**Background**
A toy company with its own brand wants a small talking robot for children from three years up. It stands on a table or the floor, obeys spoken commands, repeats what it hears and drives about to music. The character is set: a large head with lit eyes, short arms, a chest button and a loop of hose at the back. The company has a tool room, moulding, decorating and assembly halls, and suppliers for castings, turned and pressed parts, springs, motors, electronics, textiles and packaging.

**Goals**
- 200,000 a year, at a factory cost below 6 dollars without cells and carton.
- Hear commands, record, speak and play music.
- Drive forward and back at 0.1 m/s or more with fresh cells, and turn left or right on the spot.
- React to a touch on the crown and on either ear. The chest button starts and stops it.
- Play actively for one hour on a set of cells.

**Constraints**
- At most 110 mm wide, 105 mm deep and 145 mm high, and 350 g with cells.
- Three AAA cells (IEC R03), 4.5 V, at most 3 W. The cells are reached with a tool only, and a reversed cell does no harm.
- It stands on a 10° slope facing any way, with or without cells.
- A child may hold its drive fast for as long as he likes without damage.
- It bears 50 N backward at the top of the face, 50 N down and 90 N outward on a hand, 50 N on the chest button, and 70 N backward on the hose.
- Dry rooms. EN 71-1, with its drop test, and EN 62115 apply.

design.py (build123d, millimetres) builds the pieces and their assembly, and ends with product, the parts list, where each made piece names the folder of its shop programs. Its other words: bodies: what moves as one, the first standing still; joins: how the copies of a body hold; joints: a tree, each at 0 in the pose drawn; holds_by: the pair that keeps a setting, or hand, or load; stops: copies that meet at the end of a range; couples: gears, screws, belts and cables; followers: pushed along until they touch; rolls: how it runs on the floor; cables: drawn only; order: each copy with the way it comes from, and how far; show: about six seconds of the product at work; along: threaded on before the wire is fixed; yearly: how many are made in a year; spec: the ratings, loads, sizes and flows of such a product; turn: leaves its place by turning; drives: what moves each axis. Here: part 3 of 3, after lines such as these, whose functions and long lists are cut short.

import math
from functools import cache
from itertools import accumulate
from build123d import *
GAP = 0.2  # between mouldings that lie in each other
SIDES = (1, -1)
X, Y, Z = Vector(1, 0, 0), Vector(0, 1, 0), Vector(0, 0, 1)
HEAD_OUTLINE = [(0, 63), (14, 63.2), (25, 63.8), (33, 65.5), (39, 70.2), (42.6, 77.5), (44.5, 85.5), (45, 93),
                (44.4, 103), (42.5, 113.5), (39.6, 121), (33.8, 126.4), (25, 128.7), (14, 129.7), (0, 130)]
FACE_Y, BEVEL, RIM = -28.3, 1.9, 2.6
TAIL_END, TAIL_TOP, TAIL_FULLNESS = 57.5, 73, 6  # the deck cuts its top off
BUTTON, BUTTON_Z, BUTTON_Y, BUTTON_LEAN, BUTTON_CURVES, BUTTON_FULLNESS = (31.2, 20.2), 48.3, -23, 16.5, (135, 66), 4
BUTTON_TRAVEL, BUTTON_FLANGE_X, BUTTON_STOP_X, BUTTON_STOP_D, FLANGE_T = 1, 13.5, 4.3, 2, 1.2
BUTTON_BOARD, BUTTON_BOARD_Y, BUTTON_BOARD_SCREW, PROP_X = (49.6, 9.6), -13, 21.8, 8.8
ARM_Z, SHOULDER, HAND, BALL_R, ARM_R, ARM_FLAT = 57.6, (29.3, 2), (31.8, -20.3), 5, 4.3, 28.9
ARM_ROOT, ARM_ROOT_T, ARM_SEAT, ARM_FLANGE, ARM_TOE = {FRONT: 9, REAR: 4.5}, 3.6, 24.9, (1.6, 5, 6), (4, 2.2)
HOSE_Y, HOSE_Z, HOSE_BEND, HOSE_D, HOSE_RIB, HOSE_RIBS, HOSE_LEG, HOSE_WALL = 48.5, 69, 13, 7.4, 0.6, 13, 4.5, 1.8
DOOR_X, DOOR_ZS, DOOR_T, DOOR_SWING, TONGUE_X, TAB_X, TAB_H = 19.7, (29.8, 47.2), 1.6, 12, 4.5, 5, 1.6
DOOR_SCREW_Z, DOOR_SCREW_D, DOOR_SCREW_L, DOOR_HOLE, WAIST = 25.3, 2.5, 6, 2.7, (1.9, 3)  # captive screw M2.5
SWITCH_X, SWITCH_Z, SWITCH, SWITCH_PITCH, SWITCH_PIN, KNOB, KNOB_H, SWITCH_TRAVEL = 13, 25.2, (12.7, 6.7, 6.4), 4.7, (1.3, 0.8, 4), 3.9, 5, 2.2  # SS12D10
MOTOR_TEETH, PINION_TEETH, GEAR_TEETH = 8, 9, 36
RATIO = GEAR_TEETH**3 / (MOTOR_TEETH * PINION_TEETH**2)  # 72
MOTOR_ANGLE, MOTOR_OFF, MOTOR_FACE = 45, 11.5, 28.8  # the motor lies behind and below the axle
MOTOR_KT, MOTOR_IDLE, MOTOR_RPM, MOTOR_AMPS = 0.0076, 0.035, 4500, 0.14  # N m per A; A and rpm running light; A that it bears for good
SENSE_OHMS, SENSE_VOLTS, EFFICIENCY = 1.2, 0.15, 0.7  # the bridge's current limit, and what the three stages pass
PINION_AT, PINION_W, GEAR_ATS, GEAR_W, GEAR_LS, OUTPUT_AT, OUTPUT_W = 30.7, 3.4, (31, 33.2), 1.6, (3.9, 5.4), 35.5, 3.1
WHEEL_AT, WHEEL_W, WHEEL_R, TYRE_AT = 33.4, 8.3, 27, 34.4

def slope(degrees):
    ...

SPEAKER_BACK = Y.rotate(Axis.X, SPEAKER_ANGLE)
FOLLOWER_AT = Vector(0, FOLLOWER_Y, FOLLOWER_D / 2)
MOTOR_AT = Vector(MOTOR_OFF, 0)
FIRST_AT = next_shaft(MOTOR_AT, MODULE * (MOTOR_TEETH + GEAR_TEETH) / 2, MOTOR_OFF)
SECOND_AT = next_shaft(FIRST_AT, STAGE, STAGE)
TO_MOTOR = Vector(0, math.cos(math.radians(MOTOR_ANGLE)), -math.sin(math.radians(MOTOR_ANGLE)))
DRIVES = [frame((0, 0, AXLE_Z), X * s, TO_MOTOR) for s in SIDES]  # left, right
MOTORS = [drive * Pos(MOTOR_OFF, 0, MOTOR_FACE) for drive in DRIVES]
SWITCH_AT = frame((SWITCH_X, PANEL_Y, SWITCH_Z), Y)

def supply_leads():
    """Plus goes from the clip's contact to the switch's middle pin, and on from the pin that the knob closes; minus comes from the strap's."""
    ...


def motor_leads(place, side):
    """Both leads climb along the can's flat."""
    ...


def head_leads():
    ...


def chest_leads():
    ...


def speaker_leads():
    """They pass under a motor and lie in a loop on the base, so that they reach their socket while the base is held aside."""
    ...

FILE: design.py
# ---------------------------------------------------------------- Product

def copies(name, *numbers):
    return [f"{name}-{n}" for n in numbers]


def put(names, way=None, travel=30):
    names = [names] if isinstance(names, str) else names
    return {"put": names} if way is None else {"put": names, "from": list(way), "travel": travel}


def group(name, *steps):
    return {"group": name, "steps": list(steps)}


def made(name, material, finish, **more):
    return name, {"folder": name.lower().replace(" ", "_"), "material": material, "finish": finish, **more}


def bought(name, what, **more):
    return name, {"bought": what, **more}


def wheel_torque(amps):
    return round((amps - MOTOR_IDLE) * MOTOR_KT * RATIO * EFFICIENCY, 3)


def drive_of(n, side):
    """Bodies, joints, couples, joins and steps of one drive."""
    place, out = DRIVES[n - 1], X * SIDES[n - 1]
    one = lambda name: f"{name}-{n}"
    first, second = one("First gear"), one("Second gear")
    shafts = [("wheel", Vector(), WHEEL_AT), ("second gear", SECOND_AT, GEAR_ATS[1]), ("first gear", FIRST_AT, GEAR_ATS[0]), ("rotor", MOTOR_AT, MOTOR_FACE)]
    meshes = [(second, one("Output gear"), PINION_TEETH), (first, second, PINION_TEETH), (one("Motor pinion"), first, MOTOR_TEETH)]
    pins = copies("Gear pin", 2 * n - 1, 2 * n)
    return {
        "bodies": {f"{side} wheel": [one(name) for name in ("Axle", "Output gear", "Wheel", "Tyre", "Wheel cover")], f"{side} second gear": [second],
                   f"{side} first gear": [first], f"{side} rotor": [one("Motor shaft"), one("Motor pinion")]},
        "joints": [{"name": f"{side} {name}", "type": "hinge", "on": "chassis", "moves": f"{side} {name}",
                    "at": list((place * Pos(at + Z * level)).position), "axis": [1, 0, 0]} for name, at, level in shafts],
        "couples": [{"follows": f"{side} {b[0]}", "drive": f"{side} {a[0]}", "ratio": -GEAR_TEETH / teeth, "between": [small, large]}
                    for a, b, (small, large, teeth) in zip(shafts, shafts[1:], meshes)],
        "drives": [{"joint": f"{side} wheel", "by": [one("Motor"), one("Motor shaft")], "rated": wheel_torque(min(MOTOR_AMPS, SENSE_VOLTS / SENSE_OHMS)),
                    "peak": wheel_torque(SENSE_VOLTS / SENSE_OHMS), "speed": MOTOR_RPM * 6 / RATIO}],
        # pinion, output gear and wheel sit on straight knurls, which aren't drawn
        "joins": [[one(a), one(b), "press"] for a, b in (("Motor pinion", "Motor shaft"), ("Output gear", "Axle"), ("Wheel", "Axle"), ("Tyre", "Wheel"))]
                 + [[one("Wheel cover"), one("Wheel"), "glue"], [one("Motor capacitor"), one("Motor"), "solder"]],
        "order": [
            group(f"{side} motor", put([one("Motor"), one("Motor shaft")]), put(one("Motor pinion"), out, 10), put(one("Motor capacitor"), -TO_MOTOR, 5)),
            group(f"{side} axle", put(one("Axle")), put(one("Output gear"), -out, 15)),
            group(f"{side} wheel", put(one("Wheel")), put(one("Tyre"), out, 15)),
            group(f"{side} drive", put(one("Gear case")), put(pins, out, 12), put(f"@{side} motor", -out, 22), put(first, out, 12),
                  put(second, out, 12), put(f"@{side} axle", out, 16), put(one("Gear cover"), out, 15), put(copies("Case screw", 2 * n - 1, 2 * n), out, 15),
                  put(f"@{side} wheel", out, 18), put(one("Wheel cover"), out, 12))],
    }


LEFT, RIGHT = drive_of(1, "left"), drive_of(2, "right")
BLUE, BLACK, DARK, WHITE = "#1593b5 plastic", "#131315 plastic", "#1f1f22 plastic", "white plastic"
MOTOR_NAME, SWITCH_NAME = "brushed DC motor 130 with knurled shaft, 4.5 V 1 W, 20 ohm winding", "slide switch SS12D10, 1P2T, 6 V 3 A"
TACT_NAME = "long-travel tact switch 6 x 6 x 5, 2.5 N, 1 mm to contact"
MAIN_PLUGS = ["Neck plug-1", "Power plug-1", "Wide power plug-1", "Supply plug-1", "Signal plug-1", "Wide signal plug-1", "Touch plug-1"]

product = {
    "name": "AT voice-controlled talking robot",
    "yearly": 200000,
    "pieces": dict([
        *[made(name, "ABS", BLUE) for name in ("Head front", "Head rear", "Body front", "Body rear", "Battery door", "Wheel cover")],
        *[made(name, "ABS", BLACK) for name in ("Base", "Left arm", "Right arm", "Wheel", "Hose half", "Cell carrier")],
        made("Light mask", "ABS", "#050506 plastic", set=True),
        *[made(name, "ABS", DARK) for name in ("Ear pad", "Crown pad", "Chest button")],
        *[made(name, "ABS", "#d9662b plastic") for name in ("Left accent", "Right accent")],
        made("Microphone trim", "ABS", "#b3202c plastic"),
        made("Face window", "PC", "#050506 clear"),
        *[made(name, "ABS", "light grey plastic") for name in ("Gear case", "Gear cover")],
        *[made(name, "acetal (POM)", WHITE) for name in ("Motor pinion", "First gear", "Second gear", "Output gear")],
        made("Follower", "cold-heading steel C10C", "blackened steel"),
        made("Tyre", "TPE", "#232325 rubber"),
        *[made(name, "cold-heading steel C10C", "nickel") for name in ("Axle", "Follower pin")],
        *[made(name, "steel DC01", "nickel") for name in ("Link plate", "Minus strap")],
        made("Plus clip", "brass C260", "nickel"),
        made("Bay contact", "phosphor bronze", "nickel", flexible=True),
        made("Cell spring", "spring steel", "nickel"),
        *[made(name, "copper", "copper") for name in ("Ear electrode", "Crown electrode")],
        *[made(name, "FR4", "green plastic") for name in ("Main board", "Head board", "Button board")],
        bought("Motor", MOTOR_NAME, material="steel", finish="zinc steel", grams=17),
        bought("Motor shaft", MOTOR_NAME, material="steel", finish="steel", grams=0.9),
        bought("Motor capacitor", "ceramic capacitor 100 nF 50 V", finish="#c9862f plastic", grams=0.1),

        bought("Speaker", "speaker 27 mm, 8 ohm 1 W", finish="dark grey plastic", grams=5),
        bought("Microphone", "electret microphone 6 mm in its rubber sleeve", material="rubber", finish="black rubber", grams=0.4),
        bought("Eye lamp", "RGB LED 5 mm, common anode, 20 mA; red 2 V, green and blue 3 V", finish="#a8f07a plastic", grams=0.3),
        bought("Tact switch", TACT_NAME, finish="black plastic", grams=0.25),
        bought("Tact plunger", TACT_NAME, finish="black plastic", grams=0.05),
        bought("Power switch", SWITCH_NAME, finish="zinc steel", grams=1.4),
        bought("Switch knob", SWITCH_NAME, finish="black plastic", grams=0.15),
        bought("Power plug", "JST ZH socket with keyed plug, 2 poles, 2 A", finish=WHITE, grams=0.2),
        bought("Wide power plug", "JST ZH socket with keyed plug, 3 poles, 2 A", finish=WHITE, grams=0.25),
        bought("Supply plug", "JST ZH socket with keyed plug, 4 poles, 2 A", finish=WHITE, grams=0.3),
        bought("Signal plug", "JST SH socket with keyed plug, 2 poles, 1 A", finish=WHITE, grams=0.1),
        bought("Wide signal plug", "JST SH socket with keyed plug, 4 poles, 1 A", finish=WHITE, grams=0.12),
        bought("Touch plug", "JST SH socket with keyed plug, 3 poles, 1 A", finish=WHITE, grams=0.1),
        bought("Neck plug", "JST SH socket with keyed plug, 8 poles, 1 A", finish=WHITE, grams=0.2),
        bought("Cell", "CELL AAA", grams=11.5),
        bought("Gear pin", "ISO2338 2x10"),
        bought("Door screw", "captive pan head screw M2.5 x 6, waisted", material="steel", finish="zinc steel", grams=0.4,
               threads=[{"male": True, "d": DOOR_SCREW_D, "pitch": 0.45, "from": [0, 0, -WAIST[1]], "to": [0, 0, -DOOR_SCREW_L]}]),
        bought("Retaining washer", "polyamide retaining washer for M2.5", material="PA6", finish=WHITE, grams=0.01, flexible=True),
        bought("Door insert", "INSERT M2.5x4"),
        bought("Bay screw", "TAPPING 2.3x16"),
        *[bought(name, "TAPPING 2.3x8") for name in ("Head screw", "Body screw", "Case screw")],
        *[bought(name, "TAPPING 2.3x6") for name in ("Base screw", "Board screw")],
    ]),
    "bodies": {"chassis": ["Body front-1"], **LEFT["bodies"], **RIGHT["bodies"], "follower": ["Follower-1"],
               "button": ["Chest button-1"], "plunger": ["Tact plunger-1"], "switch knob": ["Switch knob-1"]},
    "joins": [
        *LEFT["joins"], *RIGHT["joins"],
        ["Light mask-1", "Head front-1", "stake"], ["Face window-1", "Light mask-1", "glue"],
        ["Ear electrode-1", "Ear pad-1", "glue"], ["Ear electrode-2", "Ear pad-2", "glue"], ["Crown electrode-1", "Crown pad-1", "glue"],
        *[[name, "Head board-1", "solder"] for name in ("Eye lamp-1", "Eye lamp-2", "Touch plug-2", "Neck plug-2")],
        *[[name, "Main board-1", "solder"] for name in MAIN_PLUGS],
        ["Tact switch-1", "Button board-1", "solder"],
        *[[name, "Body front-1", "glue"] for name in ("Left accent-1", "Right accent-1", "Microphone trim-1")],
        ["Microphone-1", "Microphone trim-1", "press"], ["Speaker-1", "Base-1", "glue"], ["Follower pin-1", "Base-1", "press"],
        ["Hose half-1", "Hose half-2", "glue"],
        *[[half, shell, "glue"] for half in copies("Hose half", 1, 2) for shell in ("Head rear-1", "Body rear-1")],
        # the contacts' barbed tabs bite into their slots; the base's ribs shut the motors in, and the main board the power switch
        ["Door insert-1", "Body rear-1", "press"],
        *[[name, "Body rear-1", "press"] for name in copies("Bay contact", 1, 2)],
        *[[name, "Cell carrier-1", "press"] for name in ("Link plate-1", "Link plate-2", "Plus clip-1", "Minus strap-1")],
        ["Cell spring-1", "Link plate-2", "solder"], ["Cell spring-2", "Link plate-1", "solder"], ["Cell spring-3", "Minus strap-1", "solder"],
    ],
    "joints": [
        *LEFT["joints"], *RIGHT["joints"],
        {"name": "follower", "type": "hinge", "on": "chassis", "moves": "follower", "at": list(FOLLOWER_AT), "axis": [1, 0, 0]},
        {"name": "button", "type": "slide", "on": "chassis", "moves": "button", "at": [0, BUTTON_Y, BUTTON_Z], "axis": [0, 1, 0],
         "range": [0, BUTTON_TRAVEL], "holds_by": "hand"},
        {"name": "plunger", "type": "slide", "on": "chassis", "moves": "plunger", "at": [0, BUTTON_BOARD_Y, BUTTON_Z], "axis": [0, 1, 0],
         "range": [0, BUTTON_TRAVEL]},
        {"name": "power", "type": "slide", "on": "chassis", "moves": "switch knob", "at": list(SWITCH_AT.position), "axis": [1, 0, 0],
         "range": [0, SWITCH_TRAVEL], "holds_by": ["Power switch-1", "Switch knob-1"]},
    ],
    "stops": [{"joint": "button", "at": 0, "between": ["Chest button-1", "Body front-1"]},
              {"joint": "button", "at": BUTTON_TRAVEL, "between": ["Chest button-1", "Button board-1"]},
              *[{"joint": "power", "at": at, "between": ["Switch knob-1", "Power switch-1"]} for at in (0, SWITCH_TRAVEL)]],
    "followers": [{"joint": "plunger", "between": ["Tact plunger-1", "Chest button-1"], "toward": -1}],  # the switch's dome pushes both out
    "couples": LEFT["couples"] + RIGHT["couples"],
    "drives": LEFT["drives"] + RIGHT["drives"],
    "rolls": {"along": [0, -1, 0], "wheels": [["left wheel", "Tyre-1"], ["right wheel", "Tyre-2"], ["follower", "Follower-1"]]},
    # Rails: VBAT, 4.5 V from three AAA cells (3 V when spent), 0.5 A dancing to music and 0.57 A with both motors stalled, through the
    #   bay contacts, the power switch and Supply plug-1 to a resettable fuse of 0.75 A and a MOSFET against reversed cells;
    #   +3V3, 40 mA, from the main board's regulator; the head board has a regulator of its own for the touch chip.
    # Motors: one half each of the DRV8847 bridge (from 2.7 V) on VBAT, by Power plug-1 and Wide power plug-1 (red and blue). No brakes and no encoders.
    #   Sense resistors hold each to 0.125 A, so a held wheel heats its motor by 0.31 W. The motors rest 0.2 s before they reverse.
    # Speaker: PAM8302 amplifier on VBAT, by Signal plug-1 (yellow). Microphone: the controller's amplifier, by Wide signal plug-1 (white).
    # Chest button: an input, by Touch plug-1 (orange); it stops the bridges, and the power switch cuts their supply.
    # Head board: eight wires through the neck, pin 1 to pin 1 (VBAT, ground, three colours at 2 x 19 mA, three touch lines);
    #   one green lead to each electrode.
    "cables": [*supply_leads(), *motor_leads(MOTORS[0], "left"), *motor_leads(MOTORS[1], "right"), *head_leads(), *chest_leads(), *speaker_leads()],
    "order": [
        *LEFT["order"], *RIGHT["order"],
        group("head board", put("Head board-1"), put(["Touch plug-2", "Neck plug-2"], Y, 5), put(copies("Eye lamp", 1, 2), -Y, 5)),
        *[group(f"ear {n}", put(f"Ear pad-{n}"), put(f"Ear electrode-{n}", -X * s, 10)) for n, s in zip((1, 2), SIDES)],
        group("crown", put("Crown pad-1"), put("Crown electrode-1", -Z, 6)),
        group("head", put("Head front-1"), put("Light mask-1", -Y, 16), put("Face window-1", -Y, 14), put("@head board", Y, 35),
              put(copies("Board screw", 1, 2), Y), put("@ear 1", Y, 22), put("@ear 2", Y, 22), put("@crown", Y, 25),
              put("Head rear-1", Y, 22), put(copies("Head screw", 1, 2, 3, 4), Y, 60)),
        group("button board", put("Button board-1"), put(["Tact switch-1", "Tact plunger-1"], -Y, 5)),
        group("main board", put("Main board-1"), put(MAIN_PLUGS, -Z, 5)),
        group("back", put("Body rear-1"), put(copies("Bay contact", 1, 2), Y, 68), put("Door insert-1", Y, 12),
              put(["Power switch-1", "Switch knob-1"], -Y, 75), put("@main board", -Y, 62), put("Board screw-5", -Z, 25)),
        group("base", put("Base-1"), {"put": ["Speaker-1"], "path": [list(SPEAKER_BACK * 3), [0, 0, 25]]},
              put("Follower-1", Y, 22), put("Follower pin-1", X, 15)),
        group("hose", put("Hose half-1"), put("Hose half-2", -X, 5)),
        group("front link", put("Link plate-1"), put("Cell spring-2", Y, 5)),
        group("rear link", put("Link plate-2"), put("Cell spring-1", -Y, 5)),
        group("strap", put("Minus strap-1"), put("Cell spring-3", -Y, 5)),
        group("carrier", put("Cell carrier-1"), put("@front link", Z, 15), put("@rear link", Z, 15), put("@strap", Z, 15),
              put("Plus clip-1", Z, 12), put(copies("Cell", 1, 2, 3), Z, 15)),
        put("Body front-1"), put(["Left accent-1", "Right accent-1", "Microphone trim-1"], Y, 35), put("Microphone-1", Y), put("Chest button-1", Y, 35),
        put("@button board", Y), put(copies("Board screw", 3, 4), Y),
        *[{"put": [name], "path": [[0, ARM_FLANGE[1] / 2 + GAP, 0], [s * 18, 0, 0]]} for name, s in (("Left arm-1", 1), ("Right arm-1", -1))],
        put("@left drive", Y, 40), put("@right drive", Y, 40),
        put("@head", Y, 40), put("@back", Y, 62), put(copies("Body screw", 1, 2) + copies("Bay screw", 1, 2), Y, 76),
        # all seven plugs go into the main board now, from below
        put("@base", -Z), put(copies("Base screw", 1, 2, 3, 4), -Z, 25),
        put("@hose", Y, 14), put("@carrier", Y, 70),
        put("Retaining washer-1", Y, 12),
        {"put": ["Battery door-1"], "turn": {"at": [0, TAIL_END, DOOR_ZS[1]], "axis": [1, 0, 0], "angle": DOOR_SWING},
         "path": [[0, TAB_H * slope(DOOR_SWING), -TAB_H], [0, 25, 0]]},
        put("Door screw-1", Y, 15),  # its thread passes through the washer, which then stays on its waist
    ],
    "show": [{"move": {"power": SWITCH_TRAVEL}, "seconds": 0.4}, {"move": {"button": BUTTON_TRAVEL}, "seconds": 0.2},
             {"move": {"button": 0}, "light": True, "seconds": 0.4}, {"move": {"roll": 160}, "seconds": 1.5},
             *[step for to, seconds in ((120, 0.5), (160, 0.5), (120, 0.5), (160, 0.5), (0, 1.5))
               for step in ({"light": True, "seconds": 0.2}, {"move": {"roll": to}, "seconds": seconds})]],
    # 261 g without cells, and three cells of 11.5 g
    "spec": {"size": [99, 95, 130], "grams": 296, "volts": 4.5, "watts": 3,
             # a child's hand: on the head, on an arm, on the chest button, and pulling at the hose
             "loads": [{"on": "Head front-1", "newtons": 50, "way": [0, 1, 0], "at": [0, FACE_Y, HEAD_OUTLINE[-1][1] - RIM]},
                       *[{"on": "Left arm-1", "newtons": newtons, "way": way, "at": [*HAND, ARM_Z]} for newtons, way in ((50, [0, 0, -1]), (90, [1, 0, 0]))],
                       {"joint": "button", "newtons": 50},
                       {"on": "Hose half-1", "newtons": 70, "way": [0, 1, 0], "at": [0, HOSE_Y + HOSE_BEND, HOSE_Z]}]},
}
